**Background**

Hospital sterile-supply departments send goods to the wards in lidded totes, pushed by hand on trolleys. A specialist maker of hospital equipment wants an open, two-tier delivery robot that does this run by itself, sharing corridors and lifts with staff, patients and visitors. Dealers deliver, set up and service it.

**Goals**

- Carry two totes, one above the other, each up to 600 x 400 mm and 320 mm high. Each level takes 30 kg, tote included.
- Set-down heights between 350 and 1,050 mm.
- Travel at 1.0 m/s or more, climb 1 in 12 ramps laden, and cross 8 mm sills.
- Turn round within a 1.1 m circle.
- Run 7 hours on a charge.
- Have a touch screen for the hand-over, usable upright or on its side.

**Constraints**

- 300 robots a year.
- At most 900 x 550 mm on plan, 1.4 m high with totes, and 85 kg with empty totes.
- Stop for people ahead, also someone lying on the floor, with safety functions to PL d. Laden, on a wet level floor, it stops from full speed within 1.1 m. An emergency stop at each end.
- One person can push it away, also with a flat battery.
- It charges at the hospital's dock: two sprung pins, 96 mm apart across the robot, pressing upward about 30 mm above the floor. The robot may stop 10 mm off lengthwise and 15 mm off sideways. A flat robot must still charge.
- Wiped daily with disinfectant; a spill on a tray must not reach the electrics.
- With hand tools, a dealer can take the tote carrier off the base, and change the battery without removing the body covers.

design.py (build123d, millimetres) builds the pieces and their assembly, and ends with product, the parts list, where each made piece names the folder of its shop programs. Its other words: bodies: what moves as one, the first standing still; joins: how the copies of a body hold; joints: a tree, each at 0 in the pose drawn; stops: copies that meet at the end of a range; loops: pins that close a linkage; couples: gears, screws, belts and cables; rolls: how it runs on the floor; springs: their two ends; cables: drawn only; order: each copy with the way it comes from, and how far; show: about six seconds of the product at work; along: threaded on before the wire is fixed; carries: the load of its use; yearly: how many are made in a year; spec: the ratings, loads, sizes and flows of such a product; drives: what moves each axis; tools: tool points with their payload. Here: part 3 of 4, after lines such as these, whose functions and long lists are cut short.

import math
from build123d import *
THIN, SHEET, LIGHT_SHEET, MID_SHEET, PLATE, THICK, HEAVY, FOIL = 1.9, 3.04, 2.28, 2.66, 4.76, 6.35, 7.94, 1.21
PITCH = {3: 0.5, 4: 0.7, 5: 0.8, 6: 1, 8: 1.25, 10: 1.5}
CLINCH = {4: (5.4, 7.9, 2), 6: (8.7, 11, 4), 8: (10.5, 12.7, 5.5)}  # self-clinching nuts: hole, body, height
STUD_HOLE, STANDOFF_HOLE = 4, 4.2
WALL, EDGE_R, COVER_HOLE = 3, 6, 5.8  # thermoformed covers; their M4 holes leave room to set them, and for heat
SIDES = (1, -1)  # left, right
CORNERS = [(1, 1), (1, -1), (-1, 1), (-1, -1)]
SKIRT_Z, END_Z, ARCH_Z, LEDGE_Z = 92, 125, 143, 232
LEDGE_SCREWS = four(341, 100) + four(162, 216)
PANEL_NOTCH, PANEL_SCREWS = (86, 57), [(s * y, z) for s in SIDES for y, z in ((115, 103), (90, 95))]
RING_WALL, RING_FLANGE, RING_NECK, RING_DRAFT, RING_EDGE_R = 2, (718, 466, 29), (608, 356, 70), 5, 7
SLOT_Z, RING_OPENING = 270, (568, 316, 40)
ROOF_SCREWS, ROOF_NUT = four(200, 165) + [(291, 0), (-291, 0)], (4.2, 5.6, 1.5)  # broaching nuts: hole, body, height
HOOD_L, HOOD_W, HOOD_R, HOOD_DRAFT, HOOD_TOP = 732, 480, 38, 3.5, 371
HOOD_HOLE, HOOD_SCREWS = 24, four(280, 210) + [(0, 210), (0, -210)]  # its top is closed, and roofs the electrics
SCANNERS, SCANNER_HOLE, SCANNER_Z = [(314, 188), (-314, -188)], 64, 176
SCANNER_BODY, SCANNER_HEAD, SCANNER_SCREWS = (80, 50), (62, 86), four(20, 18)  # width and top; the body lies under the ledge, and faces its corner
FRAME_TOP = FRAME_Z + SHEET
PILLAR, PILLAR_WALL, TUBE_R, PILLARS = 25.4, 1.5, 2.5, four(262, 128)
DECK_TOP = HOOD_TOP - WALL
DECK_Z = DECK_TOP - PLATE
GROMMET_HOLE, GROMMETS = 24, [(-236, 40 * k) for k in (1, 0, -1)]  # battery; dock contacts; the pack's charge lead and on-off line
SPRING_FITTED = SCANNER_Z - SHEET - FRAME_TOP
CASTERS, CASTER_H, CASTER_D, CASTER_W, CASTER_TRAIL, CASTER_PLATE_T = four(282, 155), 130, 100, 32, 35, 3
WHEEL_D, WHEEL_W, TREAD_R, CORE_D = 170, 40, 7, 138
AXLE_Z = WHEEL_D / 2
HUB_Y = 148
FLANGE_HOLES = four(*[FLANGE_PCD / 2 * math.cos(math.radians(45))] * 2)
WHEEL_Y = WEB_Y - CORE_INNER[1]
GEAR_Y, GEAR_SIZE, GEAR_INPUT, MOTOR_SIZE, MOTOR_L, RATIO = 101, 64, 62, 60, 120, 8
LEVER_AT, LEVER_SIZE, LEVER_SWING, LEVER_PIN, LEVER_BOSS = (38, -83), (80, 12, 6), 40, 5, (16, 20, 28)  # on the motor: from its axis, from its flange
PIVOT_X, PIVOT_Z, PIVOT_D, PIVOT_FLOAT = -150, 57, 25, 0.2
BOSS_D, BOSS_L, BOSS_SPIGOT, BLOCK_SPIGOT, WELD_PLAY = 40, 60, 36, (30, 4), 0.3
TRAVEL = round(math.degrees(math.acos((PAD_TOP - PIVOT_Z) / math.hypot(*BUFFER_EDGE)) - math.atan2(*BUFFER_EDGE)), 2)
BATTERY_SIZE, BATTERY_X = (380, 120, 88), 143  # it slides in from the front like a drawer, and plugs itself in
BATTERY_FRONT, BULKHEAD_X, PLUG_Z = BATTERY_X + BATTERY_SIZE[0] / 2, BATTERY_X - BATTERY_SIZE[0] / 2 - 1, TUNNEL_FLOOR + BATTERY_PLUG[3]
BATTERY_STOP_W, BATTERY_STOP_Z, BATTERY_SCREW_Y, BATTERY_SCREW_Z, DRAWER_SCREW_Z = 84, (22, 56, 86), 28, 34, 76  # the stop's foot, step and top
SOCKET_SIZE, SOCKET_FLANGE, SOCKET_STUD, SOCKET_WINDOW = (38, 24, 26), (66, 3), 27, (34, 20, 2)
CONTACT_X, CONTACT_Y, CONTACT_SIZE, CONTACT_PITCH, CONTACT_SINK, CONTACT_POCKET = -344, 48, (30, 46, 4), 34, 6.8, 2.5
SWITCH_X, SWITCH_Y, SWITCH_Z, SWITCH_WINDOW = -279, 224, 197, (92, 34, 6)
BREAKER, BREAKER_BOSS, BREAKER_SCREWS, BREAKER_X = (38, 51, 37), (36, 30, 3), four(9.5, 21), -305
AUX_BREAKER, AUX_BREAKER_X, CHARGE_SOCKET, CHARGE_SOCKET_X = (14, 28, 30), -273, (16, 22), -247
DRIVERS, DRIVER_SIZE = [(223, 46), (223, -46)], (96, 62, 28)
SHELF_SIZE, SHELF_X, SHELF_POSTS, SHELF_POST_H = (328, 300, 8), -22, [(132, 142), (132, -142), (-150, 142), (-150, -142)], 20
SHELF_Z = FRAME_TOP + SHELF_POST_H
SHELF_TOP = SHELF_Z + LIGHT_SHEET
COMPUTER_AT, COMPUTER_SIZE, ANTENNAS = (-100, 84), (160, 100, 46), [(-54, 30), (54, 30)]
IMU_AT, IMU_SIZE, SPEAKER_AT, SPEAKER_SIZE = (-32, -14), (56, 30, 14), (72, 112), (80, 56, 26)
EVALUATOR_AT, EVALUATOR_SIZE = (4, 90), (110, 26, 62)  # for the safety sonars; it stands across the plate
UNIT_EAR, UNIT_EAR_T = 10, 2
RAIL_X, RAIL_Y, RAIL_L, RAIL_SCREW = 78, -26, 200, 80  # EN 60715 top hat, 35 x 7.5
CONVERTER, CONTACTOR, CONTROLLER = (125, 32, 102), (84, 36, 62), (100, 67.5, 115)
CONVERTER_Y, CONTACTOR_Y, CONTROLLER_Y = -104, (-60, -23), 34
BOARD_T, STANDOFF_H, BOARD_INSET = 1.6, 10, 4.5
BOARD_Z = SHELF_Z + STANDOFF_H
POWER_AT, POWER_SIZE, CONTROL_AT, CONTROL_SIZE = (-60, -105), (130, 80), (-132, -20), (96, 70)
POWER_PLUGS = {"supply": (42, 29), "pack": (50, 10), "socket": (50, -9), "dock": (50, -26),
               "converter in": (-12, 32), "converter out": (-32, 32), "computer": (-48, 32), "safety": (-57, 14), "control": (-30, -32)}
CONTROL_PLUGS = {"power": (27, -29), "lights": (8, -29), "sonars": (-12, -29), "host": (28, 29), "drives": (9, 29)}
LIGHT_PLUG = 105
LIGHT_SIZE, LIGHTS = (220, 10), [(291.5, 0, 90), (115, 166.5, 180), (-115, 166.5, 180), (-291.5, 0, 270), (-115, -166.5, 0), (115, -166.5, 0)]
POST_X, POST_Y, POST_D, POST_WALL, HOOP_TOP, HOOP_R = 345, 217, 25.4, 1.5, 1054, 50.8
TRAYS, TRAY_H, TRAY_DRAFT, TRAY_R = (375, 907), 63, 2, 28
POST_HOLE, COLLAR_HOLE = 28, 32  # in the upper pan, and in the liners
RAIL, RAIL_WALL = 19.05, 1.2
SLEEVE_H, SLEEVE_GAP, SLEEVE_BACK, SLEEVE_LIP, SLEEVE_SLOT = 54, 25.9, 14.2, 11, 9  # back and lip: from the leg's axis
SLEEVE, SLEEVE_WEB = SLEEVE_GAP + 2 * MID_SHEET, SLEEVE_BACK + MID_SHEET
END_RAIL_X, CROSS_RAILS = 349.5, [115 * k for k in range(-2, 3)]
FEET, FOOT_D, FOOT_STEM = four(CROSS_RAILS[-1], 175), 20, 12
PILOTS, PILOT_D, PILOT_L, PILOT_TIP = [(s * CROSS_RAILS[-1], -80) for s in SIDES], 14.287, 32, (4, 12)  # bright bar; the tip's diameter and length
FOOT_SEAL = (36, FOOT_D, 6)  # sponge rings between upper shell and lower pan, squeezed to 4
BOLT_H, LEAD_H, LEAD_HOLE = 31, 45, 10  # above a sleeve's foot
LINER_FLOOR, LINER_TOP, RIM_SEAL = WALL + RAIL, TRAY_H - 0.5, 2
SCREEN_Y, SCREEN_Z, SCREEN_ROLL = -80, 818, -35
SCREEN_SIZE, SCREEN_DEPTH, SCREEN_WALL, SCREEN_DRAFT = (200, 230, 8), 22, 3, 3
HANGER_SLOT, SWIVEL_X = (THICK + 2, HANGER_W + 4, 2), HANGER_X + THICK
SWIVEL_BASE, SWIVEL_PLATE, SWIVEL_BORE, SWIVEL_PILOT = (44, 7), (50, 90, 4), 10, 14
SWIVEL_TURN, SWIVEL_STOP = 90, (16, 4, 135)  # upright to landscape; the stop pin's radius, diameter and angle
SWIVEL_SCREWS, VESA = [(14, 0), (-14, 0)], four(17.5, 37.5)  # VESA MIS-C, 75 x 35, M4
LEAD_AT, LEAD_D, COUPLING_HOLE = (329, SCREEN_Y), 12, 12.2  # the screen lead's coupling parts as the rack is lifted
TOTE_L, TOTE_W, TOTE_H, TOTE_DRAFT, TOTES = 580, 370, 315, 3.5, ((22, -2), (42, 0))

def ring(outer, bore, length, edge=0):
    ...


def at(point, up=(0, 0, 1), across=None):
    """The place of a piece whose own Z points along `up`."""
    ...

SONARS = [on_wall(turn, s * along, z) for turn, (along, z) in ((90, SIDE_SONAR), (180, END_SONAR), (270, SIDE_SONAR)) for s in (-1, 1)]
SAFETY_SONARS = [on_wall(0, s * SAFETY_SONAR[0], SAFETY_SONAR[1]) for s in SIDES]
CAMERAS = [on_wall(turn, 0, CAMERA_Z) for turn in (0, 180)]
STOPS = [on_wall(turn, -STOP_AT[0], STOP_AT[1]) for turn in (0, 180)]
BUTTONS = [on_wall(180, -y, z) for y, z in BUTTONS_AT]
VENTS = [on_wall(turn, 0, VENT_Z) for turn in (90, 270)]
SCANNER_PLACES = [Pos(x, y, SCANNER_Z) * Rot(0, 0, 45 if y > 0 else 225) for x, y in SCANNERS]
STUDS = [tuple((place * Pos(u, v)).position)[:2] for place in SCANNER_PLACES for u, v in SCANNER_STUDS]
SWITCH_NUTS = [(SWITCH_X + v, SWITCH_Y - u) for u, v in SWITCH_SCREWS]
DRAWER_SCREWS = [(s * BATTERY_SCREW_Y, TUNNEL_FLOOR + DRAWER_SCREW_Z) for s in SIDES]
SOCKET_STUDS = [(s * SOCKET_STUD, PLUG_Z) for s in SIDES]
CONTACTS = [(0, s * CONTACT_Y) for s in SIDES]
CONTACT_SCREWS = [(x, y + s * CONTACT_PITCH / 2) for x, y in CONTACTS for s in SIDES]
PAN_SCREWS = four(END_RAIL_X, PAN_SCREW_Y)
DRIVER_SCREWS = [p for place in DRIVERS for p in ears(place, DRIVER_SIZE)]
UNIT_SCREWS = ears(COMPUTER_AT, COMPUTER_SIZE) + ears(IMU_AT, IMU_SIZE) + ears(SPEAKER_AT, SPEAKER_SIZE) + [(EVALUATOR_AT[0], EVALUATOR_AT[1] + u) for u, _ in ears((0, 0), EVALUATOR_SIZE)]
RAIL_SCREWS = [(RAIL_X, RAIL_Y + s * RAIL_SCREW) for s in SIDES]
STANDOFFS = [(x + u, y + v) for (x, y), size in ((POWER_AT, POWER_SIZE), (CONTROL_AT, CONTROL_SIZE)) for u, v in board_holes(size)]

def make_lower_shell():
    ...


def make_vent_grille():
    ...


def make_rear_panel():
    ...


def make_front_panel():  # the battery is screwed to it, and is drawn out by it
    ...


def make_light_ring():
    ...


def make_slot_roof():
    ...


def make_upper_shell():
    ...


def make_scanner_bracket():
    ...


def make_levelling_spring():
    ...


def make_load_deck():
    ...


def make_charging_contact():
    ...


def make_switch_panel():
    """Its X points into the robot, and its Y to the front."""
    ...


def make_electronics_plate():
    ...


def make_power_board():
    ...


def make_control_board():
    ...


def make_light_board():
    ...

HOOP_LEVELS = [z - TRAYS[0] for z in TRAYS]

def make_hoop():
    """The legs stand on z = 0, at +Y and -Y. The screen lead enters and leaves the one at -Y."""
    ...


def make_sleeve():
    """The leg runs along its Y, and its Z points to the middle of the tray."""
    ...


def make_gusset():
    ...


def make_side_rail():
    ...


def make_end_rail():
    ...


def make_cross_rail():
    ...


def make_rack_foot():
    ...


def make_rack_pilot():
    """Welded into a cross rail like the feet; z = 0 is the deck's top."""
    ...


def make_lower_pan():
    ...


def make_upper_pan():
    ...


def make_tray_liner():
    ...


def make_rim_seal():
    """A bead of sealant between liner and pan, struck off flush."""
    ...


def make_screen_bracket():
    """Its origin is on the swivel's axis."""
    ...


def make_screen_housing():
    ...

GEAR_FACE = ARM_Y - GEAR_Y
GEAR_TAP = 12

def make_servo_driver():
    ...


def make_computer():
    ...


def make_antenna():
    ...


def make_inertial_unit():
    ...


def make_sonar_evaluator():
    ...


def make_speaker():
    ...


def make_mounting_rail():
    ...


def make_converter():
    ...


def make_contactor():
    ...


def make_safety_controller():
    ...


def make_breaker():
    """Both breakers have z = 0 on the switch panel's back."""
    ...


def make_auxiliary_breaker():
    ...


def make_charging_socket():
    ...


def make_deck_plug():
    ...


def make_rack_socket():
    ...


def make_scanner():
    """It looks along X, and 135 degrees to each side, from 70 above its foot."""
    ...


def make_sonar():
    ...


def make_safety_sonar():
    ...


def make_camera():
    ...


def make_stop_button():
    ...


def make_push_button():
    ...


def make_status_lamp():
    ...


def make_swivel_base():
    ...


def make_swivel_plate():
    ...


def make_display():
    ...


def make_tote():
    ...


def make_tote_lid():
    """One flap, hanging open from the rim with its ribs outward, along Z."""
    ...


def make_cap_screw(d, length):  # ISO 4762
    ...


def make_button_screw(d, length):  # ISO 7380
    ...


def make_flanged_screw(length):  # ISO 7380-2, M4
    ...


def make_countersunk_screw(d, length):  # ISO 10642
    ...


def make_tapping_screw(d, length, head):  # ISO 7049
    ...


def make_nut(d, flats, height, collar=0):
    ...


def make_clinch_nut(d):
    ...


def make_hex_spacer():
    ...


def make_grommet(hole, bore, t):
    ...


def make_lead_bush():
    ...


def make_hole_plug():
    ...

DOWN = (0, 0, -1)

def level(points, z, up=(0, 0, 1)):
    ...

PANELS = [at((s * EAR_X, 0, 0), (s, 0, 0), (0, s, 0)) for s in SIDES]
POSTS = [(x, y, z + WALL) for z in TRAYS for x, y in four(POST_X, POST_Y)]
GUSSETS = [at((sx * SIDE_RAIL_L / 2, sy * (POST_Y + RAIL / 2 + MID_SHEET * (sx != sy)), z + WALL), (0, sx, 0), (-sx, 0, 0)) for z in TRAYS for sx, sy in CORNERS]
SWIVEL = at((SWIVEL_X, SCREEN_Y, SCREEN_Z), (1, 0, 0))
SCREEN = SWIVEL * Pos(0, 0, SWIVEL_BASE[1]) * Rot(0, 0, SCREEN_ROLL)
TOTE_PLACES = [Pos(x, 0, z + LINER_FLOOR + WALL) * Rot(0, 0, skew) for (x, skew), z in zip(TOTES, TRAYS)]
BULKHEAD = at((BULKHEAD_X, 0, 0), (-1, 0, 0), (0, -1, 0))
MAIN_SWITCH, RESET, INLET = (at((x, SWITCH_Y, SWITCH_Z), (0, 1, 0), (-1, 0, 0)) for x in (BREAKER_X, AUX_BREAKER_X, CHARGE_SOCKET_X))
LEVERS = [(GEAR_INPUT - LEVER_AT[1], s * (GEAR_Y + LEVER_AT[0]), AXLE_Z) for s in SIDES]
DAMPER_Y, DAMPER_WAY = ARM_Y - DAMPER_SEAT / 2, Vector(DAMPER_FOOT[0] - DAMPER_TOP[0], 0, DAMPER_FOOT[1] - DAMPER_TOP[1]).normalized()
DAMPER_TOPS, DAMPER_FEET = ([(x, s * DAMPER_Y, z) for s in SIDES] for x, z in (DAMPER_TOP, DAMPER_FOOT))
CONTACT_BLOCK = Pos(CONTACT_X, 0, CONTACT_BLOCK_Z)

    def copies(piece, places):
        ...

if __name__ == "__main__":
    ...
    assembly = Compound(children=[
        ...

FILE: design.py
        *copies(make_charging_contact(), [CONTACT_BLOCK * place for place in level(CONTACTS, CONTACT_POCKET, DOWN)]),  # Charging contact
        *copies(make_countersunk_screw(3, 12), [CONTACT_BLOCK * place for place in level(CONTACT_SCREWS, CONTACT_POCKET - SHEET, DOWN)]),  # Contact screw
        Pos(SWITCH_X, SWITCH_Y, FRAME_TOP) * Rot(0, 0, -90) * make_switch_panel(),  # Switch panel-1
        *copies(make_button_screw(4, 8), level(SWITCH_NUTS, FRAME_TOP + THIN)),  # Switch panel screw
        MAIN_SWITCH * Pos(0, 0, -THIN) * make_breaker(),  # Breaker-1
        *copies(make_button_screw(3, 6), [MAIN_SWITCH * Pos(u, v) for u, v in BREAKER_SCREWS]),  # Breaker screw
        RESET * Pos(0, 0, -THIN) * make_auxiliary_breaker(),  # Auxiliary breaker-1
        RESET * Rot(0, 0, 30) * make_nut(12, 18, 6),  # Breaker nut-1
        INLET * make_charging_socket(),  # Charging socket-1
        INLET * at((0, 0, -THIN), DOWN) * make_nut(16, 24, 8),  # Charging socket nut-1
        *copies(make_servo_driver(), level(DRIVERS, FRAME_TOP)),  # Servo driver
        *copies(make_hex_spacer(), level(SHELF_POSTS, FRAME_TOP)),  # Hex spacer
        Pos(0, 0, SHELF_Z) * make_electronics_plate(),  # Electronics plate-1
        *copies(make_button_screw(4, 8), level(DRIVER_SCREWS, FRAME_TOP + UNIT_EAR_T) + level(SHELF_POSTS, SHELF_TOP)),  # Mounting screw
        *copies(ring(STANDOFF_HOLE, 3, STANDOFF_H), level(STANDOFFS, SHELF_Z)),  # Standoff
        Pos(*POWER_AT, BOARD_Z) * make_power_board(),  # Power board-1
        Pos(*CONTROL_AT, BOARD_Z) * make_control_board(),  # Control board-1
        *copies(make_button_screw(3, 6), level(STANDOFFS, BOARD_Z + BOARD_T)),  # Board screw
        Pos(*COMPUTER_AT, SHELF_TOP) * make_computer(),  # Computer-1
        *copies(make_antenna(), [Pos(*COMPUTER_AT, SHELF_TOP + COMPUTER_SIZE[2]) * Pos(x, y) for x, y in ANTENNAS]),  # Antenna
        Pos(*IMU_AT, SHELF_TOP) * make_inertial_unit(),  # Inertial unit-1
        Pos(*SPEAKER_AT, SHELF_TOP) * make_speaker(),  # Speaker-1
        Pos(*EVALUATOR_AT, SHELF_TOP) * Rot(0, 0, 90) * make_sonar_evaluator(),  # Sonar evaluator-1
        Pos(RAIL_X, RAIL_Y, SHELF_TOP) * make_mounting_rail(),  # Mounting rail-1
        *copies(make_button_screw(4, 8), level(UNIT_SCREWS, SHELF_TOP + UNIT_EAR_T)),  # Unit screw
        *copies(make_button_screw(4, 6), level(RAIL_SCREWS, SHELF_TOP + 1)),  # Rail screw
        Pos(RAIL_X, CONVERTER_Y, SHELF_TOP) * make_converter(),  # Converter-1
        *copies(make_contactor(), [Pos(RAIL_X, y, SHELF_TOP) for y in CONTACTOR_Y]),  # Contactor
        Pos(RAIL_X, CONTROLLER_Y, SHELF_TOP) * make_safety_controller(),  # Safety controller-1
        *copies(make_levelling_spring(), level(STUDS, FRAME_TOP)),  # Levelling spring
        *copies(make_scanner_bracket(), [place * Pos(0, 0, -SHEET) for place in SCANNER_PLACES]),  # Scanner bracket
        *copies(make_scanner(), SCANNER_PLACES),  # Scanner
        *copies(make_cap_screw(3, 8), [place * at((x, y, -SHEET), DOWN) for place in SCANNER_PLACES for x, y in SCANNER_SCREWS]),  # Scanner screw
        *copies(make_nut(4, 7, 3.2, 5), level(STUDS, SCANNER_Z) + [BULKHEAD * Pos(y, z, THIN + SOCKET_FLANGE[1]) for y, z in SOCKET_STUDS]),  # Stud nut
        make_lower_shell(),  # Lower shell-1
        *copies(make_vent_grille(), VENTS),  # Vent grille
        *copies(make_sonar(), SONARS),  # Sonar
        *copies(make_safety_sonar(), SAFETY_SONARS),  # Safety sonar
        *copies(make_camera(), CAMERAS),  # Camera
        *copies(make_nut(30, 36, 5), [place * at((0, 0, -WALL), DOWN) for place in CAMERAS]),  # Camera nut
        *copies(make_stop_button(), STOPS),  # Stop button
        *copies(make_nut(22, 27, 5), [place * at((0, 0, -WALL), DOWN) for place in STOPS]),  # Stop button nut
        *copies(make_push_button(), BUTTONS[:3]),  # Push button
        BUTTONS[3] * make_status_lamp(),  # Status lamp-1
        *copies(make_nut(12, 18, 6), [place * at((0, 0, -WALL), DOWN) for place in BUTTONS]),  # Push button nut
        PANELS[0] * make_front_panel(),  # Front panel-1
        PANELS[1] * make_rear_panel(),  # Rear panel-1
        *copies(make_button_screw(4, 10), [place * Pos(y, z, SHEET) for place in PANELS for y, z in PANEL_SCREWS] + [PANELS[0] * Pos(y, z, SHEET) for y, z in DRAWER_SCREWS]),  # Panel screw
        *copies(make_light_board(), [Pos(x, y, LEDGE_Z) * Rot(0, 0, turn) for x, y, turn in LIGHTS]),  # Light board
        Pos(0, 0, LEDGE_Z) * make_light_ring(),  # Light ring-1
        *copies(make_flanged_screw(12), level(LEDGE_SCREWS, LEDGE_Z + RING_WALL)),  # Ledge screw
        *copies(make_flanged_screw(10), level(HOOD_SCREWS, HOOD_TOP)),  # Shell screw
        Pos(0, 0, SLOT_Z) * make_slot_roof(),  # Slot roof-1
        *copies(make_button_screw(3, 8), level(ROOF_SCREWS, SLOT_Z + WALL)),  # Roof screw
        *copies(make_clinch_nut(3), level(ROOF_SCREWS, SLOT_Z - RING_WALL, DOWN)),  # Roof nut
        Pos(0, 0, DECK_Z) * make_load_deck(),  # Load deck-1
        Pos(*LEAD_AT, DECK_TOP) * make_deck_plug(),  # Deck plug-1
        Pos(*LEAD_AT, TRAYS[0]) * make_rack_socket(),  # Rack socket-1
        *copies(make_nut(12, 18, 6), [at((*LEAD_AT, DECK_Z), DOWN), at((*LEAD_AT, TRAYS[0] + WALL))]),  # Coupling nut
        *copies(make_countersunk_screw(6, 16), level(PILLARS, DECK_TOP)),  # Deck screw
        Pos(0, 0, SLOT_Z) * make_upper_shell(),  # Upper shell-1
        *copies(ring(*FOOT_SEAL), level(FEET + PILOTS + [LEAD_AT], HOOD_TOP)),  # Foot seal
        *copies(make_hoop(), [Pos(s * POST_X, 0, TRAYS[0] + WALL) for s in SIDES]),  # Hoop
        *copies(make_sleeve(), [at((x, y, z + SLEEVE_H / 2), (0, -y, 0), (y, 0, 0)) for x, y, z in POSTS]),  # Sleeve
        *copies(make_side_rail(), [Pos(0, s * POST_Y, z + WALL + RAIL / 2) * Rot(0, 0, 90) for z in TRAYS for s in SIDES]),  # Side rail
        *copies(make_gusset(), GUSSETS),  # Gusset
        *copies(make_end_rail(), [Pos(s * END_RAIL_X, 0, z + WALL + RAIL / 2) for z in TRAYS for s in SIDES]),  # End rail
        *copies(make_cross_rail(), [Pos(x, 0, z + WALL + RAIL / 2) for z in TRAYS for x in CROSS_RAILS]),  # Cross rail
        *copies(make_rack_foot(), level(FEET, DECK_TOP)),  # Rack foot
        *copies(make_rack_pilot(), level(PILOTS, DECK_TOP)),  # Rack pilot
        *copies(make_button_screw(6, 40), [at((x + math.copysign(SLEEVE / 2, x), y, z + BOLT_H), (math.copysign(1, x), 0, 0)) for x, y, z in POSTS]),  # Cross bolt
        *copies(make_nut(6, 10, 5.2, 7), [at((x - math.copysign(SLEEVE / 2, x), y, z + BOLT_H), (-math.copysign(1, x), 0, 0)) for x, y, z in POSTS]),  # Cross bolt nut
        *copies(make_lead_bush(), [at((POST_X, SLEEVE_WEB - POST_Y, z + WALL + LEAD_H), (0, 1, 0)) for z in TRAYS]),  # Lead bush
        Pos(0, 0, TRAYS[0]) * make_lower_pan(),  # Lower pan-1
        Pos(0, 0, TRAYS[1]) * make_upper_pan(),  # Upper pan-1
        Pos(*LEAD_AT, TRAYS[1]) * make_grommet(LEAD_D, 7, WALL),  # Tray grommet-1
        *copies(make_tray_liner(), [Pos(0, 0, z) for z in TRAYS]),  # Tray liner

        *copies(make_grommet(COLLAR_HOLE, POST_D - 0.4, WALL), [Pos(x, y, z + LINER_TOP - 2 * WALL) for x, y, z in POSTS]),  # Leg collar
        *copies(make_rim_seal(), [Pos(0, 0, z) for z in TRAYS]),  # Rim seal
        *copies(make_tapping_screw(4.2, 13, 8), [place for z in TRAYS for place in level(PAN_SCREWS, z, DOWN)]),  # Pan screw
        *copies(make_button_screw(6, 40), level(FEET, TRAYS[0] + LINER_FLOOR)),  # Rack bolt
        *copies(make_hole_plug(), [place for z in TRAYS for place in level(FEET, z + LINER_FLOOR + WALL)]),  # Hole plug
        SWIVEL * Pos(0, 0, -THICK) * make_screen_bracket(),  # Screen bracket-1
        SWIVEL * make_swivel_base(),  # Swivel base-1
        SCREEN * make_swivel_plate(),  # Swivel plate-1
        *copies(make_button_screw(4, 12), [SWIVEL * at((u, v, -THICK), DOWN) for u, v in SWIVEL_SCREWS]),  # Swivel screw
        SCREEN * Pos(0, 0, SWIVEL_PLATE[2]) * make_screen_housing(),  # Screen housing-1
        SCREEN * Pos(0, 0, SWIVEL_PLATE[2] + SCREEN_WALL) * make_display(),  # Display-1
        *copies(make_button_screw(4, 12), [SCREEN * at((u, v, 0), DOWN) for u, v in VESA]),  # Display screw
        *copies(make_tote(), TOTE_PLACES),  # Tote
        *copies(make_tote_lid(), [place * at((0, s * TOTE_W / 2, TOTE_H), (0, s, 0), (-s, 0, 0)) for place in TOTE_PLACES for s in SIDES]),  # Tote lid
    ])


# ---- The product
def named(piece, *numbers):
    return [f"{piece}-{n}" for n in numbers]


def run(piece, last, first=1):
    return named(piece, *range(first, last + 1))


def made(name, material, finish, **more):
    return {name: {"folder": name.lower().replace(" ", "_"), "material": material, "finish": finish, **more}}


def bought(name, what, finish=None, grams=None, **more):
    return {name: {"bought": what, **({"finish": finish} if finish else {}), **({"grams": grams} if grams else {}), **more}}


def thread(male, d, start, end, pitch=None):
    return {"male": male, "d": d, "pitch": pitch or PITCH[d], "from": list(start), "to": list(end)}


def put(names, way=None, travel=40):
    return {"put": [names] if isinstance(names, str) else names, **({"from": list(way), "travel": travel} if way else {})}


def group(name, steps, way, travel):
    return [{"group": name, "steps": steps}, put("@" + name, way, travel)]


def normal(place, sign=1):
    return [round(sign * v, 6) for v in Plane(place).z_dir]


STEEL, TURNING_STEEL, SHEET_ALU, BAR_ALU = "mild steel S235", "steel C45", "aluminium 5052-H32", "aluminium 6061-T6"
WHITE, FRAME_PAINT, BLACK, TOTE_BLUE = "#ecebe8 plastic", "#26282b paint", "black plastic", "#1c36a4 plastic"
MOTOR = "brushless servo motor 24 V 300 W, 60 flange, 0.95 Nm rated 2.85 Nm peak, with 10000-count encoder and 1.47 Nm spring brake with latching hand release and release switch"
DAMPER = "hydraulic damper 15 x 20 stroke, with steel eye bushes 8 x 20, 17 N s/mm out and 42 N s/mm in, relief at 800 N"
SAFETY_SONAR_SET = "two-channel safety ultrasonic sensor system, PL d, 2.5 m, with two transducers and paired safe outputs, 24 V 3 W"
GEARBOX = "right-angle planetary gearbox 8:1, 60 frame, keyed hollow output 14"
CASTER = "swivel plate caster 100 x 32, 130 high, grey polyurethane, 90 kg"
SWIVEL_UNIT = "friction swivel (torque hinge) 2 Nm, 90 degrees, with hollow nylon-lined pivot, VESA 75 x 35"
TOTE = "attached-lid tote 580 x 370 x 315"
UP, FRONT, REAR = (0, 0, 1), (1, 0, 0), (-1, 0, 0)

PIECES = {
    **made("Chassis plate", STEEL, FRAME_PAINT), **made("Battery tunnel", STEEL, FRAME_PAINT), **made("Pillar", STEEL, FRAME_PAINT),
    **made("Cross member", STEEL, FRAME_PAINT), **made("Pillar cap", STEEL, FRAME_PAINT), **made("Shell bracket", STEEL, FRAME_PAINT), **made("Battery stop", STEEL, "zinc steel"),
    **made("Bulkhead", STEEL, FRAME_PAINT), **made("Panel ear", STEEL, FRAME_PAINT), **made("Caster bracket", STEEL, FRAME_PAINT),
    **made("Swing arm", STEEL, FRAME_PAINT), **made("Caster pad", STEEL, FRAME_PAINT), **made("Arm boss", STEEL, FRAME_PAINT),
    **made("Pivot pin", TURNING_STEEL, "blackened steel"), **made("Pivot block", STEEL, FRAME_PAINT), **made("Levelling spring", "spring steel", "blackened steel"),
    **made("End washer", STEEL, "zinc steel"), **made("Hub", BAR_ALU, "aluminium"), **made("Inner spacer", TURNING_STEEL, "blackened steel"),
    **made("Outer spacer", BAR_ALU, "aluminium"), **made("Wheel shaft", TURNING_STEEL, "blackened steel"), **made("Wheel core", BAR_ALU, "aluminium"),
    **made("Tyre", "rubber NBR", "#45464a rubber"), **made("Wheel cap", "ABS", BLACK),
    **made("Contact block", "acetal (POM)", BLACK), **made("Charging contact", "copper", "nickel"), **made("Switch panel", STEEL, "zinc steel"),
    **made("Electronics plate", SHEET_ALU, "aluminium"), **made("Scanner bracket", SHEET_ALU, "aluminium"), **made("Load deck", SHEET_ALU, "aluminium"),
    **made("Power board", "FR4", "green plastic"), **made("Control board", "FR4", "green plastic"), **made("Light board", "FR4", "white plastic"),
    **made("Lower shell", "ABS", WHITE), **made("Upper shell", "ABS", WHITE), **made("Slot roof", "ABS", WHITE), **made("Light ring", "PC", "#ff8a7c plastic"),
    **made("Vent grille", SHEET_ALU, "#3a3944 paint"), **made("Front panel", SHEET_ALU, "#ecebe8 paint"), **made("Rear panel", SHEET_ALU, "#ecebe8 paint"),
    **made("Hoop", "stainless steel 304", "#787872 stainless steel"), **made("Sleeve", STEEL, FRAME_PAINT), **made("Side rail", STEEL, FRAME_PAINT),
    **made("End rail", STEEL, FRAME_PAINT), **made("Cross rail", STEEL, FRAME_PAINT), **made("Rack foot", STEEL, FRAME_PAINT),
    **made("Lower pan", "ABS", WHITE), **made("Upper pan", "ABS", WHITE), **made("Tray liner", "ABS", "#4c4e55 plastic"),
    **made("Screen bracket", STEEL, FRAME_PAINT), **made("Screen housing", "ABS", "#6a687e plastic"),
    **made("Damper lug", STEEL, FRAME_PAINT), **made("Battery guide", "PA6", BLACK), **made("Rack pilot", STEEL, FRAME_PAINT), **made("Gusset", STEEL, FRAME_PAINT),
    **bought("Motor case", MOTOR, "#1d1d20 paint", 1350), **bought("Motor shaft", MOTOR, "steel", 350), **bought("Brake lever", MOTOR, "#c0281e paint", 40),
    **bought("Damper tube", DAMPER, "blackened steel", 55), **bought("Damper rod", DAMPER, "chrome", 25), **bought("Damper bush", DAMPER, "steel", 9),
    **bought("Gearbox case", GEARBOX, "aluminium", 950, threads=[thread(False, 5, (u, v, GEAR_FACE), (u, v, GEAR_FACE - GEAR_TAP)) for u, v in FLANGE_HOLES]
             + [thread(False, 5, (GEAR_INPUT, u, v), (GEAR_INPUT - GEAR_TAP, u, v)) for u, v in FLANGE_HOLES]),
    **bought("Gearbox output", GEARBOX, "steel", 260), **bought("Gearbox input", GEARBOX, "steel", 260),
    **bought("Bearing outer ring", "BEARING 6004"), **bought("Bearing inner ring", "BEARING 6004"),
    **bought("Circlip", "circlip DIN 472 42 x 1.75", "blackened steel", 5, material="spring steel", flexible=True),
    **bought("Wheel key", "parallel key DIN 6885 A 6 x 6 x 16", "steel", 4, material=TURNING_STEEL), **bought("Gearbox key", "parallel key DIN 6885 A 5 x 5 x 25", "steel", 5, material=TURNING_STEEL),
    **bought("Bush", "flanged sintered bronze bush 25 x 30 x 20", "bronze", 33, material="sintered bronze"),
    **bought("Buffer", "rubber buffer 20 x 15 with M6 stud", "black rubber", 10, material="rubber", threads=[thread(True, 6, (0, 0, 0), (0, 0, 10))]),
    **bought("Caster plate", CASTER, "zinc steel", 230), **bought("Caster fork", CASTER, "zinc steel", 280), **bought("Caster wheel", CASTER, "#4d4e50 rubber", 240),
    **bought("Battery", "lithium-ion battery pack 25.9 V 50 Ah in a metal case, with protection board (BMS), a switched output and a separate charge input on the plus side, on-off input, fuses, thermistor and drawer plug", "#27405f paint", 7000,
             threads=[thread(False, 5, (BATTERY_SIZE[0] / 2, y, BATTERY_SCREW_Z), (BATTERY_SIZE[0] / 2 - 10, y, BATTERY_SCREW_Z)) for y, _ in DRAWER_SCREWS]),
    **bought("Battery socket", "drawer connector, floating 1 mm each way, two 75 A, one 20 A and four signal contacts", BLACK, 45),
    **bought("Guide pad", "self-adhesive firm EPDM sponge strip 64 x 16 x 6, faced with slide film", "black rubber", 2, material="foam"),
    **bought("Servo driver", "servo driver 24 V (18 to 36) 15 A rated 45 A peak, CANopen, with safe torque off, encoder output, and separate logic and brake supplies", "#30343a paint", 300),
    **bought("Computer", "fanless computer 24 V 35 W with Wi-Fi and a power-over-Ethernet port", "#3b3e44 paint", 950,
             threads=[thread(True, 6.35, (x, y, COMPUTER_SIZE[2]), (x, y, COMPUTER_SIZE[2] + 7), 0.706) for x, y in ANTENNAS]),
    **bought("Antenna", "Wi-Fi antenna, SMA", BLACK, 10, threads=[thread(False, 6.35, (0, 0, 0), (0, 0, 8), 0.706)]),
    **bought("Inertial unit", "inertial measurement unit 5 V, USB", "#b5432c paint", 40), **bought("Speaker", "boxed speaker 8 ohm 5 W", BLACK, 90),
    **bought("Mounting rail", "DIN rail 35 x 7.5", "zinc steel", 50, material=STEEL),
    **bought("Breaker", "two-pole DC circuit breaker and main switch 40 A, splash-proof, panel mount", BLACK, 130, threads=[thread(False, 3, (u, v, 0), (u, v, -6)) for u, v in BREAKER_SCREWS]),
    **bought("Auxiliary breaker", "push-button circuit breaker 15 A 50 V DC, M12", BLACK, 25, threads=[thread(True, 12, (0, 0, 0), (0, 0, 10), 0.75)]),
    **bought("Charging socket", "panel socket for a plug-in charger, two poles 15 A, M16", "nickel", 20, threads=[thread(True, 16, (0, 0, 0), (0, 0, -CHARGE_SOCKET[1]), 1)]),
    **bought("Converter", "DC/DC converter 18 to 36 V in, 24 V 5 A out, current-limited, DIN rail clip", "aluminium", 510, material="PA6"),
    **bought("Contactor", "two-pole DC contactor 63 A with mirror contact, coil 24 V 3 W, DIN rail clip", "#8e9296 plastic", 240, material="PA6"),
    **bought("Safety controller", "programmable safety controller 24 V 5 W, PL e, 20 inputs, 2 encoder inputs, 8 outputs of 2 A, Ethernet, DIN rail clip", "#f0c419 plastic", 420, material="PA6"),
    **bought("Scanner", "safety laser scanner 80 x 80 x 86, 270 degrees, PL d, 8 switched field sets, 24 V 4 W", BLACK, 600, threads=[thread(False, 3, (x, y, 0), (x, y, 7)) for x, y in SCANNER_SCREWS]),
    **bought("Sonar", "twin ultrasonic sensor 12 V 0.2 W, RS-485", BLACK, 22),
    **bought("Safety sonar", "transducer of the " + SAFETY_SONAR_SET, BLACK, 15), **bought("Sonar evaluator", "evaluation unit of the " + SAFETY_SONAR_SET, "#f0c419 plastic", 200),
    **bought("Camera", "panel-mount depth camera 5 V 2 W, USB, M30", BLACK, 70, threads=[thread(True, 30, (0, 0, 0), (0, 0, -26), 1.5)]),
    **bought("Camera nut", "panel nut M30 x 1.5", BLACK, 4, material="PA6", threads=[thread(False, 30, (0, 0, 0), (0, 0, 5), 1.5)]),
    **bought("Stop button", "emergency stop button 22 mm, two NC contacts, 24 V 3 A", "#9c3318 plastic", 45, threads=[thread(True, 22, (0, 0, 0), (0, 0, -14), 1)]),
    **bought("Stop button nut", "panel nut M22 x 1", BLACK, 3, material="PA6", threads=[thread(False, 22, (0, 0, 0), (0, 0, 5), 1)]),
    **bought("Push button", "lit push button 12 mm, two contacts, 24 V 0.1 A", "white plastic", 8, threads=[thread(True, 12, (0, 0, 0), (0, 0, -10), 0.75)]),
    **bought("Status lamp", "low-profile LED panel lamp 12 mm with side leads, 24 V 0.02 A", "white plastic", 4, threads=[thread(True, 12, (0, 0, 0), (0, 0, -10), 0.75)]),
    **{name: {"bought": "ISO4035 M12x0.75"} for name in ("Push button nut", "Breaker nut", "Coupling nut")},
    **bought("Deck plug", "floating keyed blind-mate plug, eight crimp contacts, M12 with a flat", BLACK, 8, threads=[thread(True, 12, (0, 0, 0), (0, 0, -14), 0.75)]),
    **bought("Rack socket", "keyed blind-mate socket, eight crimp contacts, M12 with a flat", BLACK, 8, threads=[thread(True, 12, (0, 0, 0), (0, 0, 15), 0.75)]),
    **bought("Swivel base", SWIVEL_UNIT, BLACK, 60, threads=[thread(False, 4, (u, v, 0), (u, v, SWIVEL_BASE[1])) for u, v in SWIVEL_SCREWS]), **bought("Swivel plate", SWIVEL_UNIT, BLACK, 70),
    **bought("Display", "touch display 10 inch with its own processor, power over Ethernet, 8 W", "#101216 plastic", 520, threads=[thread(False, 4, (u, v, 0), (u, v, 8)) for u, v in VESA]),
    **bought("Tote", TOTE, TOTE_BLUE, 1900, material="PP", prop=True), **bought("Tote lid", TOTE, TOTE_BLUE, 350, material="PP", prop=True),
    **bought("Hex spacer", "hex spacer M4 x 20, male and female", "brass", 7, threads=[thread(True, 4, (0, 0, 0), (0, 0, -6)), thread(False, 4, (0, 0, SHELF_POST_H), (0, 0, SHELF_POST_H - 10))]),
    **bought("Grommet", "grommet for a 24 hole in 3 mm sheet", "black rubber", 3, material="rubber"),
    **bought("Motor grommet", "grommet for a 32 hole in 3 mm sheet", "black rubber", 5, material="rubber"),
    **bought("Leg collar", "grommet for a 32 hole in 3 mm sheet, bore 25", "#a4a6a2 rubber", 4, material="silicone"),
    **bought("Rim seal", "sanitary MS-polymer sealant", "#4c4e55 rubber", 20, material="rubber"),
    **bought("Foot seal", "self-adhesive closed-cell EPDM sponge washer 36 x 20 x 6", "black rubber", 1, material="foam"),
    **bought("Roof nut", "broaching nut M3 for plastics", "zinc steel", 0.3, material=STEEL, threads=[thread(False, 3, (0, 0, ROOF_NUT[2]), (0, 0, -0.9))]),
    **bought("Tray grommet", "grommet for a 12 hole in 3 mm sheet", "black rubber", 1, material="rubber"),
    **bought("Lead bush", "push-in cable bush for a 10 hole", "black rubber", 1, material="rubber"),
    **bought("Hole plug", "soft hole plug 14", "#4c4e55 rubber", 1, material="TPE"),
    **bought("Caster nut", "self-clinching nut M8", "zinc steel", 4, material=STEEL, threads=[thread(False, 8, (0, 0, CLINCH[8][2]), (0, 0, -0.9))]),
    **bought("Ledge screw", "flanged button head screw M4 x 12", "stainless steel", 2, material="stainless steel 304", threads=[thread(True, 4, (0, 0, 0), (0, 0, -12))]),
    **bought("Shell screw", "flanged button head sealing screw M4 x 10", "stainless steel", 2, material="stainless steel 304", threads=[thread(True, 4, (0, 0, 0), (0, 0, -10))]),
    **{name: {"bought": "CLINCH M4"} for name in ("Chassis nut", "Panel nut", "Bracket nut", "Battery nut", "Plate nut")},
    **{name: {"bought": size} for name, size in {
        "Clinch nut": "CLINCH M6", "Clinch stud": "STUD M4x25", "Socket stud": "STUD M4x12", "Standoff": "STANDOFF M3x10", "Set screw": "ISO4026 M6x8",
        "Cross bolt nut": "ISO7040 M6", "Stud nut": "ISO10511 M4", "Charging socket nut": "ISO4035 M16x1",
        "Caster screw": "ISO4762 M8x12", "Damper screw": "ISO4762 M8x30", "Hub screw": "ISO4762 M5x25", "Motor screw": "ISO4762 M5x16", "Scanner screw": "ISO4762 M3x8",
        "End screw": "ISO7380 M8x20", "Deck screw": "ISO10642 M6x16", "Cross bolt": "ISO7380 M6x40", "Rack bolt": "ISO7380 M6x40", "Battery screw": "ISO7380 M5x10",
        "Tongue screw": "ISO7380 M4x12", "Display screw": "ISO7380 M4x12", "Cap screw": "ISO7380 M4x10", "Mounting screw": "ISO7380 M4x8",
        "Panel screw": "ISO7380 M4x10", "Swivel screw": "ISO7380 M4x12", "Switch panel screw": "ISO7380 M4x8", "Unit screw": "ISO7380 M4x8", "Rail screw": "ISO7380 M4x6",
        "Guide screw": "ISO7380 M4x12", "Board screw": "ISO7380 M3x6", "Breaker screw": "ISO7380 M3x6",
        "Contact screw": "ISO10642 M3x12", "Roof screw": "ISO7380 M3x8", "Pan screw": "TAPPING 4.2x13"}.items()},
}

RAIL_DEVICES = ["Converter-1", "Contactor-1", "Contactor-2", "Safety controller-1"]
BODIES = {"chassis": ["Chassis plate-1"], "screen": ["Swivel plate-1", "Screen housing-1", "Display-1", *run("Display screw", 4)]}
JOINTS = [{"name": "screen swivel", "type": "hinge", "on": "chassis", "moves": "screen", "at": [SWIVEL_X, SCREEN_Y, SCREEN_Z], "axis": [1, 0, 0],
           "range": [-SWIVEL_TURN - SCREEN_ROLL, -SCREEN_ROLL], "holds_by": ["Swivel base-1", "Swivel plate-1"]}]
JOINS = [  # MIG welds, stitched on the tunnel
    *[[piece, "Chassis plate-1", "weld"] for piece in ["Battery tunnel-1", *run("Caster bracket", 2), *run("Cross member", 4), *run("Pillar", 4), *run("Shell bracket", 8), *run("Damper lug", 2)]],
    *[[piece, "Battery tunnel-1", "weld"] for piece in ["Bulkhead-1", *run("Caster bracket", 2), *run("Pivot block", 2), *run("Panel ear", 4)]],
    *[[cap, pillar, "weld"] for cap, pillar in zip(run("Pillar cap", 4), run("Pillar", 4))],
    # Nuts, studs and standoffs are self-clinching: the sheet flows into a groove that isn't drawn
    *[[piece, "Chassis plate-1", "press"] for piece in run("Clinch nut", 4) + run("Chassis nut", 10) + run("Clinch stud", 6)],
    *[[piece, sheet, "press"] for pieces, sheet in ((run("Clinch nut", 8, 5), "Load deck-1"), (run("Socket stud", 2), "Bulkhead-1"), (run("Battery nut", 2), "Battery stop-1"),
                                                    (run("Roof nut", 6), "Light ring-1")) for piece in pieces],
    *[[f"{nut}-{k + 1}", f"{sheet}-{k // each + 1}", "press"] for nut, sheet, each in (("Bracket nut", "Shell bracket", 1), ("Panel nut", "Panel ear", 2), ("Caster nut", "Caster bracket", 4)) for k in range(8)],
    *[[piece, "Chassis plate-1", "snap"] for piece in run("Grommet", 3) + run("Motor grommet", 2)], ["Tray grommet-1", "Upper pan-1", "snap"],
    *[[piece, "Electronics plate-1", "press"] for piece in run("Standoff", 8) + run("Plate nut", 10)],
    *[[piece, "Mounting rail-1", "snap"] for piece in RAIL_DEVICES],
    *[[piece, "Upper shell-1", "glue"] for piece in run("Foot seal", 7)], *[[f"Guide pad-{n}", f"Battery guide-{n}", "glue"] for n in (1, 2)],
    *[[piece, "Lower shell-1", "glue"] for piece in run("Sonar", 6) + run("Safety sonar", 2) + run("Vent grille", 2) + run("Light board", 6)],  # acrylic tape, drawn without its thickness
    *[[f"{piece}-{k + 1}", "Cross rail-5" if x > 0 else "Cross rail-1", "weld"] for piece, places in (("Rack foot", FEET), ("Rack pilot", PILOTS)) for k, (x, y) in enumerate(places)],
    ["Screen bracket-1", "End rail-3", "weld"],
]
STOPS_AT = [{"joint": "screen swivel", "at": end, "between": ["Swivel plate-1", "Swivel base-1"]} for end in JOINTS[0]["range"]]
COILS = [{"copy": f"Levelling spring-{n}", "from": ["chassis", [x, y, FRAME_TOP]], "to": ["chassis", [x, y, FRAME_TOP + SPRING_FITTED]]} for n, (x, y) in enumerate(STUDS, 1)]
COUPLES, DRIVES, WHEELS, LOOPS = [], [], [], []
# Screws of the drives, dampers, casters, battery, deck and rack go in with medium threadlocker, which is not listed as a join
ORDER = [
    put("Chassis plate-1"), put(run("Clinch nut", 4), UP), put(run("Chassis nut", 10) + run("Clinch stud", 6) + run("Damper lug", 2), DOWN),
    *group("tunnel", [
        put("Battery tunnel-1"), *group("bulkhead", [put("Bulkhead-1"), put(run("Socket stud", 2), FRONT)], UP, 140),
        *[put(f"Pivot block-{n}", (0, s, 0)) for n, s in enumerate(SIDES, 1)],
        *[step for n, way in enumerate((FRONT, FRONT, REAR, REAR), 1) for step in group(f"ear {n}", [put(f"Panel ear-{n}"), put(run("Panel nut", 2 * n, 2 * n - 1), [-v for v in way])], way, 40)]], DOWN, 40),
    *[step for n in (1, 2) for step in group(f"caster bracket {n}", [put(f"Caster bracket-{n}"), put(run("Caster nut", 4 * n, 4 * n - 3), UP)], DOWN, 140)],
    put(run("Cross member", 4), UP), put(run("Pillar", 4), UP, 60), put(run("Pillar cap", 4), UP),
    *[step for n in range(1, 9) for step in group(f"bracket {n}", [put(f"Shell bracket-{n}"), put(f"Bracket nut-{n}", DOWN)], UP, 40)],
    put(run("Grommet", 3) + run("Motor grommet", 2), UP), put(run("Buffer", 4), DOWN),
    {"put": ["Battery socket-1"], "path": [[-20, 0, 0], [0, 0, 110]]}, {"put": run("Stud nut", 8, 7), "path": [[-20, 0, 0], [0, 0, 110]]},
    *[step for n, s in enumerate(SIDES, 1) for step in (
        {"group": f"guide {n}", "steps": [put(f"Battery guide-{n}"), put(f"Guide pad-{n}", DOWN)]}, {"put": [f"@guide {n}"], "path": [[0, -10 * s, 0], [430, 0, 0]]},
        put(run("Guide screw", 2 * n, 2 * n - 1), (0, s, 0)))],
    put("Pivot pin-1", (0, 1, 0), 320), put(run("Set screw", 2), DOWN),
]

for k, (side, s) in enumerate(zip(("left", "right"), SIDES)):
    n, pair, out, inward = k + 1, (2 * k + 1, 2 * k + 2), (0, s, 0), (0, -s, 0)
    outer, inner, spacers = (named(piece, *pair) for piece in ("Bearing outer ring", "Bearing inner ring", "Inner spacer"))
    hub_screws, motor_screws, cap_screws = run("Hub screw", 4 * n, 4 * k + 1), run("Motor screw", 4 * n, 4 * k + 1), run("Cap screw", 3 * n, 3 * k + 1)
    arm, wheel, rotor = f"{side} arm", f"{side} wheel", f"{side} rotor"
    lever, damper, rod = f"{side} brake release", f"{side} damper", f"{side} damper rod"
    BODIES[arm] = [f"{piece}-{n}" for piece in ("Swing arm", "Caster pad", "Arm boss", "Hub", "Outer spacer", "Circlip", "Gearbox case", "Motor case")] \
        + [f"Caster plate-{n + 2}", f"Damper bush-{n + 2}", f"Damper screw-{n + 2}", *run("Caster screw", 4 * n + 8, 4 * k + 9), *named("Bush", *pair), *outer, *hub_screws, *motor_screws]
    BODIES[wheel] = [f"{piece}-{n}" for piece in ("Wheel shaft", "Wheel core", "Tyre", "Wheel cap", "Wheel key", "Gearbox key", "Gearbox output", "End washer", "End screw")] + inner + spacers + cap_screws
    BODIES[rotor] = [f"Motor shaft-{n}", f"Gearbox input-{n}"]
    BODIES[lever], BODIES[damper], BODIES[rod] = [f"Brake lever-{n}"], [f"Damper tube-{n}"], [f"Damper rod-{n}"]
    JOINTS += [
        {"name": arm, "type": "hinge", "on": "chassis", "moves": arm, "at": [PIVOT_X, s * (HUB_Y - BOSS_L / 2), PIVOT_Z], "axis": [0, 1, 0], "range": [-TRAVEL, TRAVEL],
         "holds_by": "load"},  # the floor, under its two wheels
        {"name": wheel, "type": "hinge", "on": arm, "moves": wheel, "at": [0, s * (WHEEL_Y + WHEEL_W / 2), AXLE_Z], "axis": [0, 1, 0]},
        {"name": rotor, "type": "hinge", "on": arm, "moves": rotor, "at": [GEAR_INPUT, s * GEAR_Y, AXLE_Z], "axis": [1, 0, 0]},
        {"name": lever, "type": "hinge", "on": arm, "moves": lever, "at": list(LEVERS[k]), "axis": [0, 0, -s], "range": [0, LEVER_SWING], "holds_by": [f"Motor case-{n}", f"Brake lever-{n}"]},
        {"name": damper, "type": "hinge", "on": "chassis", "moves": damper, "at": list(DAMPER_TOPS[k]), "axis": [0, 1, 0]},
        {"name": rod, "type": "slide", "on": damper, "moves": rod, "at": list(DAMPER_FEET[k]), "axis": list(DAMPER_WAY)}]
    LOOPS += [{"between": [rod, arm], "at": list(DAMPER_FEET[k]), "axis": [0, 1, 0]}]
    STOPS_AT += [{"joint": arm, "at": end, "between": [f"{piece}-{n}", buffer]} for end, piece, buffer in zip((-TRAVEL, TRAVEL), ("Swing arm", "Caster pad"), named("Buffer", *pair))]
    STOPS_AT += [{"joint": lever, "at": end, "between": [f"Brake lever-{n}", f"Motor case-{n}"]} for end in (0, LEVER_SWING)]
    COUPLES += [{"follows": rotor, "drive": wheel, "ratio": s * RATIO, "between": [f"Gearbox input-{n}", f"Gearbox output-{n}"], "unit": True}]
    # 0.95 and 2.85 Nm through 8:1 at 95%; 135 rpm is 1.2 m/s
    DRIVES += [{"joint": wheel, "by": [f"Motor case-{n}", f"Motor shaft-{n}"], "rated": 7.2, "peak": 21.6, "speed": 810, "brake": True}]
    WHEELS += [[wheel, f"Tyre-{n}"]]
    JOINS += [*[[f"{piece}-{n}", f"Swing arm-{n}", "weld"] for piece in ("Caster pad", "Arm boss")], [f"Tyre-{n}", f"Wheel core-{n}", "overmould"], [f"Circlip-{n}", f"Hub-{n}", "snap"],
              *[[piece, f"Wheel shaft-{n}", "press"] for piece in inner + [f"Wheel key-{n}", f"Gearbox key-{n}"]],
              *[[piece, f"Arm boss-{n}", "press"] for piece in named("Bush", *pair)]]
    ORDER += group(f"{side} drive", [
        put(f"Swing arm-{n}"), put(f"Caster pad-{n}", UP), put(f"Arm boss-{n}", inward), put(f"Bush-{pair[0]}", inward), put(f"Bush-{pair[1]}", out),
        *group(f"{side} hub", [
            put(f"Hub-{n}"), put([outer[0], inner[0]], out, 60), put([f"Outer spacer-{n}", spacers[0]], out, 60), put([outer[1], inner[1]], out, 60), put(f"Circlip-{n}", out),
            put(f"Wheel shaft-{n}", inward, 90), put(f"Gearbox key-{n}", FRONT, 20), put(spacers[1], out), put(f"Wheel key-{n}", FRONT, 20)], out, 60),
        put([f"Gearbox case-{n}", f"Gearbox output-{n}", f"Gearbox input-{n}"], inward, 50), put(hub_screws, out),
        put([f"Motor case-{n}", f"Motor shaft-{n}", f"Brake lever-{n}"], FRONT, 100), put(motor_screws, FRONT, 130),
        put([f"Damper tube-{n}", f"Damper rod-{n}", *named("Damper bush", n, n + 2)], inward), put(f"Damper screw-{n + 2}", inward),
        *group(f"{side} tread", [put(f"Wheel core-{n}"), put(f"Tyre-{n}", out, 50)], out, 50),  # the tyre is moulded onto its core
        put(f"End washer-{n}", out), put(f"End screw-{n}", out), put(f"Wheel cap-{n}", out), put(cap_screws, out)], out, 170)
    ORDER += [{"put": [f"End washer-{n + 2}"], "path": [[0, 10 * s, 0], [0, 0, -70]]}, put([f"End screw-{n + 2}", f"Damper screw-{n}"], out, 100)]

for n, (x, y) in enumerate(CASTERS, 1):
    side = "left" if y > 0 else "right"
    name, carrier = (f"front {side} caster", "chassis") if x > 0 else (f"rear {side} caster", f"{side} arm")
    BODIES[name], BODIES[name + " wheel"] = [f"Caster fork-{n}"], [f"Caster wheel-{n}"]
    JOINTS += [{"name": name, "type": "hinge", "on": carrier, "moves": name, "at": [x, y, CASTER_H - 15], "axis": [0, 0, 1]},
               {"name": name + " wheel", "type": "hinge", "on": name, "moves": name + " wheel", "at": [x - CASTER_TRAIL, y, CASTER_D / 2], "axis": [0, 1, 0]}]
    WHEELS += [[name + " wheel", f"Caster wheel-{n}"]]
    ORDER += [put([f"Caster plate-{n}", f"Caster fork-{n}", f"Caster wheel-{n}"], DOWN, 130)]

ORDER += [
    put(run("Caster screw", 16), DOWN, 130),
    *group("charging block", [
        put("Contact block-1"), put(run("Charging contact", 2), DOWN), put(run("Contact screw", 4), DOWN)], REAR, 100), put(run("Tongue screw", 2), DOWN),
    *group("switches", [
        put("Switch panel-1"), put(["Breaker-1", "Auxiliary breaker-1"], (0, -1, 0), 80), put(["Charging socket-1", "Breaker nut-1", *run("Breaker screw", 4)], (0, 1, 0)),
        put("Charging socket nut-1", (0, -1, 0), 80)], UP, 220),
    put(run("Switch panel screw", 2), UP, 80), put(run("Servo driver", 2), UP, 120), put(run("Hex spacer", 4), UP),
    *group("electronics", [
        put("Electronics plate-1"), put(run("Standoff", 8) + run("Plate nut", 10), DOWN), put(["Power board-1", "Control board-1"], UP), put(run("Board screw", 8), UP),
        put(["Computer-1", "Inertial unit-1", "Speaker-1", "Sonar evaluator-1", "Mounting rail-1"], UP), put(run("Unit screw", 8) + run("Rail screw", 2), UP, 80), put(run("Antenna", 2), UP),
        put(RAIL_DEVICES, UP)], UP, 230),
    put(run("Mounting screw", 8), UP), put(run("Levelling spring", 6), UP),
    *[step for n in (1, 2) for step in group(f"scanner {n}", [put(f"Scanner bracket-{n}"), put(f"Scanner-{n}", UP), put(run("Scanner screw", 4 * n, 4 * n - 3), DOWN, 60)], UP, 60)],
    put(run("Stud nut", 6), UP),
    *group("lower cover", [
        put("Lower shell-1"), *[put(f"Vent grille-{n}", normal(place)) for n, place in enumerate(VENTS, 1)],
        *[put(named("Sonar", n, n + 1), normal(SONARS[n], -1)) for n in (1, 3, 5)], put(run("Safety sonar", 2), normal(SAFETY_SONARS[0], -1)),
        *[step for n, place in enumerate(CAMERAS, 1) for step in (put([f"Camera-{n}", f"Stop button-{n}"], normal(place), 50), put([f"Camera nut-{n}", f"Stop button nut-{n}"], normal(place, -1)))],
        put([*run("Push button", 3), "Status lamp-1"], normal(BUTTONS[0])), put(run("Push button nut", 4), normal(BUTTONS[0], -1)), put(run("Light board", 6), UP)], UP, 290),
    *group("ring", [put("Light ring-1"), put(run("Roof nut", 6), DOWN)], UP, 150), put(run("Ledge screw", 8), UP), put("Slot roof-1", UP, 120), put(run("Roof screw", 6), UP),
    *group("battery", [
        put("Battery-1"), *group("battery stop", [put("Battery stop-1"), put(run("Battery nut", 2), REAR)], FRONT, 40), put(run("Battery screw", 2), FRONT),
        put("Front panel-1", FRONT), put(run("Panel screw", 10, 9), FRONT)], FRONT, 450),
    put(run("Panel screw", 4), FRONT), put("Rear panel-1", REAR), put(run("Panel screw", 8, 5), REAR),
    *group("deck", [put("Load deck-1"), put(run("Clinch nut", 8, 5), DOWN), put("Deck plug-1", UP), put("Coupling nut-1", DOWN)], UP, 40),
    put(run("Deck screw", 4), UP), put("Upper shell-1", UP, 130), put(run("Shell screw", 6), UP), put(run("Foot seal", 7), UP),
]

RACK = [put(run("Hoop", 2))]
for k in (1, 0):  # the upper tray goes on the legs first
    n, reach, pan = k + 1, HOOP_LEVELS[k] + 100, "Upper pan-1" if k else "Lower pan-1"
    sleeves, sides, ends, crosses = run("Sleeve", 4 * n, 4 * k + 1), run("Side rail", 2 * n, 2 * k + 1), run("End rail", 2 * n, 2 * k + 1), run("Cross rail", 5 * n, 5 * k + 1)
    bolts, nuts, collars, gussets = (run(piece, 4 * n, 4 * k + 1) for piece in ("Cross bolt", "Cross bolt nut", "Leg collar", "Gusset"))
    JOINS += [[sleeve, tube, "weld"] for sleeve, (sx, sy) in zip(sleeves, CORNERS) for tube in (sides[sy < 0], ends[sx < 0])]
    JOINS += [[gusset, piece, "weld"] for gusset, sleeve, (sx, sy) in zip(gussets, sleeves, CORNERS) for piece in (sleeve, sides[sy < 0])]
    JOINS += [[cross, tube, "weld"] for cross in crosses for tube in sides]
    JOINS += [[f"Tray liner-{n}", tube, "glue"] for tube in crosses]  # acrylic tape, drawn without its thickness
    JOINS += [[plug, f"Tray liner-{n}", "press"] for plug in run("Hole plug", 4 * n, 4 * k + 1)]
    JOINS += [[collar, f"Tray liner-{n}", "snap"] for collar in collars] + [[f"Rim seal-{n}", piece, "glue"] for piece in (f"Tray liner-{n}", pan)]
    JOINS += [[f"Lead bush-{n}", sleeves[1], "press"], [f"Tote-{n}", f"Tray liner-{n}", "rests"]]
    fittings = [put("Tray grommet-1", UP)] if k else [put("Rack socket-1", DOWN), put("Coupling nut-2", UP)]
    RACK += [
        *group(f"liner {n}", [put(f"Tray liner-{n}"), put(collars, UP)], DOWN, reach),
        *group(f"tray frame {n}", [put(sides), put(crosses, UP), put(sleeves, UP, 60), put(ends, UP, 60), put(gussets[::2], (0, 1, 0)), put(gussets[1::2], (0, -1, 0)),
                                   put("Screen bracket-1", FRONT) if k else put(run("Rack foot", 4) + run("Rack pilot", 2), DOWN)], DOWN, reach),
        *[step for nut, bolt, (sx, sy) in zip(nuts, bolts, CORNERS) for step in (put(nut, (0, sy, 0), 80), put(bolt, (sx, 0, 0), 50))],
        {"put": [f"Lead bush-{n}"], "path": [[0, 20, 0], [60, 0, 0]]}, *group(f"pan {n}", [put(pan), *fittings], DOWN, reach),
        put(run("Pan screw", 4 * n, 4 * k + 1), DOWN), {"put": [f"Rim seal-{n}"], "in_place": "poured"}]

ORDER += [
    *group("rack", RACK, UP, 60), *[{"put": run(piece, 4), "path": [[0, 0, 90], [0, -500, 0]]} for piece in ("Rack bolt", "Hole plug")],
    put(run("Hole plug", 8, 5), UP, 150),
    *group("screen", [
        put(["Swivel base-1", "Swivel plate-1"]), put("Screen housing-1", FRONT), put("Display-1", FRONT), put(run("Display screw", 4), REAR)], FRONT, 40),
    put(run("Swivel screw", 2), REAR),
    {"put": ["Tote-1", "Tote lid-1", "Tote lid-2"], "path": [[0, 0, 50], [0, -500, 0]]}, put(["Tote-2", "Tote lid-3", "Tote lid-4"], UP, 150),
]


def lead(d, finish, *corners, start="chassis"):
    """A cable along straights, with a bend of a little over three diameters at each corner."""
    points = [Vector(c) for c in corners]
    ways = [(b - a).normalized() for a, b in zip(points, points[1:])]
    through = [(points[0], ways[0])]
    for corner, before, after in zip(points[1:], ways, ways[1:]):
        reach = 3.1 * d * math.tan(math.radians(before.get_angle(after)) / 2)
        through += [(corner - before * reach, before), (corner + after * reach, after)]
    through.append((points[-1], ways[-1]))
    return {"d": d, "finish": finish, "through": [[start if k == 0 else "chassis", [round(v, 2) for v in p], [round(v, 4) for v in w]] for k, (p, w) in enumerate(through)]}


def arch(d, finish, a, b, z, *via):
    """A cable that leaves one terminal upward, runs at height z and comes down on the other."""
    return lead(d, finish, a, (*a[:2], z), *[(*p, z) for p in via], (*b[:2], z), b)


def plug(place, offset, height):
    return (place[0] + offset[0], place[1] + offset[1], BOARD_Z + BOARD_T + height)


def terminal(size, y, x):
    """On the shoulder of a device on the rail, x ahead of the rail."""
    return (RAIL_X + x, y, SHELF_TOP + 0.7 * size[2])


def contactor(k, y, x):
    return terminal(CONTACTOR, CONTACTOR_Y[k] + y, x)


def safety(y, x):
    return terminal(CONTROLLER, CONTROLLER_Y + y, x)


def driver(side, x, y):
    return (DRIVERS[0][0] + x, side * (DRIVERS[0][1] + y), FRAME_TOP + DRIVER_SIZE[2])


def back(place, depth, along=0):
    return tuple((place * Pos(along, 0, -depth)).position)


def light_plug(k, end, core):
    x, y, turn = LIGHTS[k]
    return tuple((Pos(x, y, LEDGE_Z + BOARD_T + 2) * Rot(0, 0, turn) * Pos(end * LIGHT_PLUG, core * 0.65)).position)


def scanner_port(k, z, out=0):
    return tuple((SCANNER_PLACES[k] * Pos(-SCANNER_BODY[0] / 2 - out, 26, z - SCANNER_Z)).position)


def to_power_board(name, pole, x, y):
    """The end of a heavy lead: across the robot at x, over the board at y, and down onto its pin."""
    (u, v, top), z = POWER[name], LANE_Z - 2.5 * pole
    return [(x, y, z), (-60, y, z), (u - XT60 * pole, v, z), (u - XT60 * pole, v, top)]


POWER = {name: plug(POWER_AT, p, 12) for name, p in POWER_PLUGS.items()}
CONTROL = {name: plug(CONTROL_AT, p, 5) for name, p in CONTROL_PLUGS.items()}
RED, ORANGE, GREY, YELLOW, BLUE, DARK = "red rubber", "orange rubber", "grey rubber", "yellow rubber", "blue rubber", "black rubber"
POLES, POLE_Y, XT60 = list(zip(SIDES, (RED, DARK))), BREAKER_SCREWS[0][0], 3.6
PORTS_IN, PORTS_OUT = (COMPUTER_AT[1] + s * COMPUTER_SIZE[1] / 2 for s in (-1, 1))
SOCKET_BACK = BULKHEAD_X - THIN - SOCKET_SIZE[2]
BREAKER_BACK, AUX_BACK, CHARGE_BACK = SWITCH_Y - THIN - BREAKER[2], SWITCH_Y - THIN - AUX_BREAKER[2], SWITCH_Y - CHARGE_SOCKET[1]
RISER_X, LANE_Z, MOTOR_TOP, LEG_Y = GROMMETS[0][0], 222, AXLE_Z + MOTOR_SIZE / 2, -POST_Y - 7
LEAD_Z = [z + WALL + LEAD_H for z in TRAYS]
SONAR_IN, SONAR_OUT = ([back(place, WALL + 11, s * 12) for place in SONARS] for s in (-1, 1))
SONAR_TOP = [[tuple((place * Pos(s * 12, 11, -WALL - 7)).position) for s in (-1, 1)] for place in SONARS]
SAFETY_SONAR_TOP = [tuple((place * Pos(0, 11, -WALL - 7)).position) for place in SAFETY_SONARS]
EVALUATOR_TOP = [(EVALUATOR_AT[0], EVALUATOR_AT[1] + y, SHELF_TOP + EVALUATOR_SIZE[2]) for y in (0, -12, -34)]
LIGHT_BEND = [(266, 161), (287, 137)]
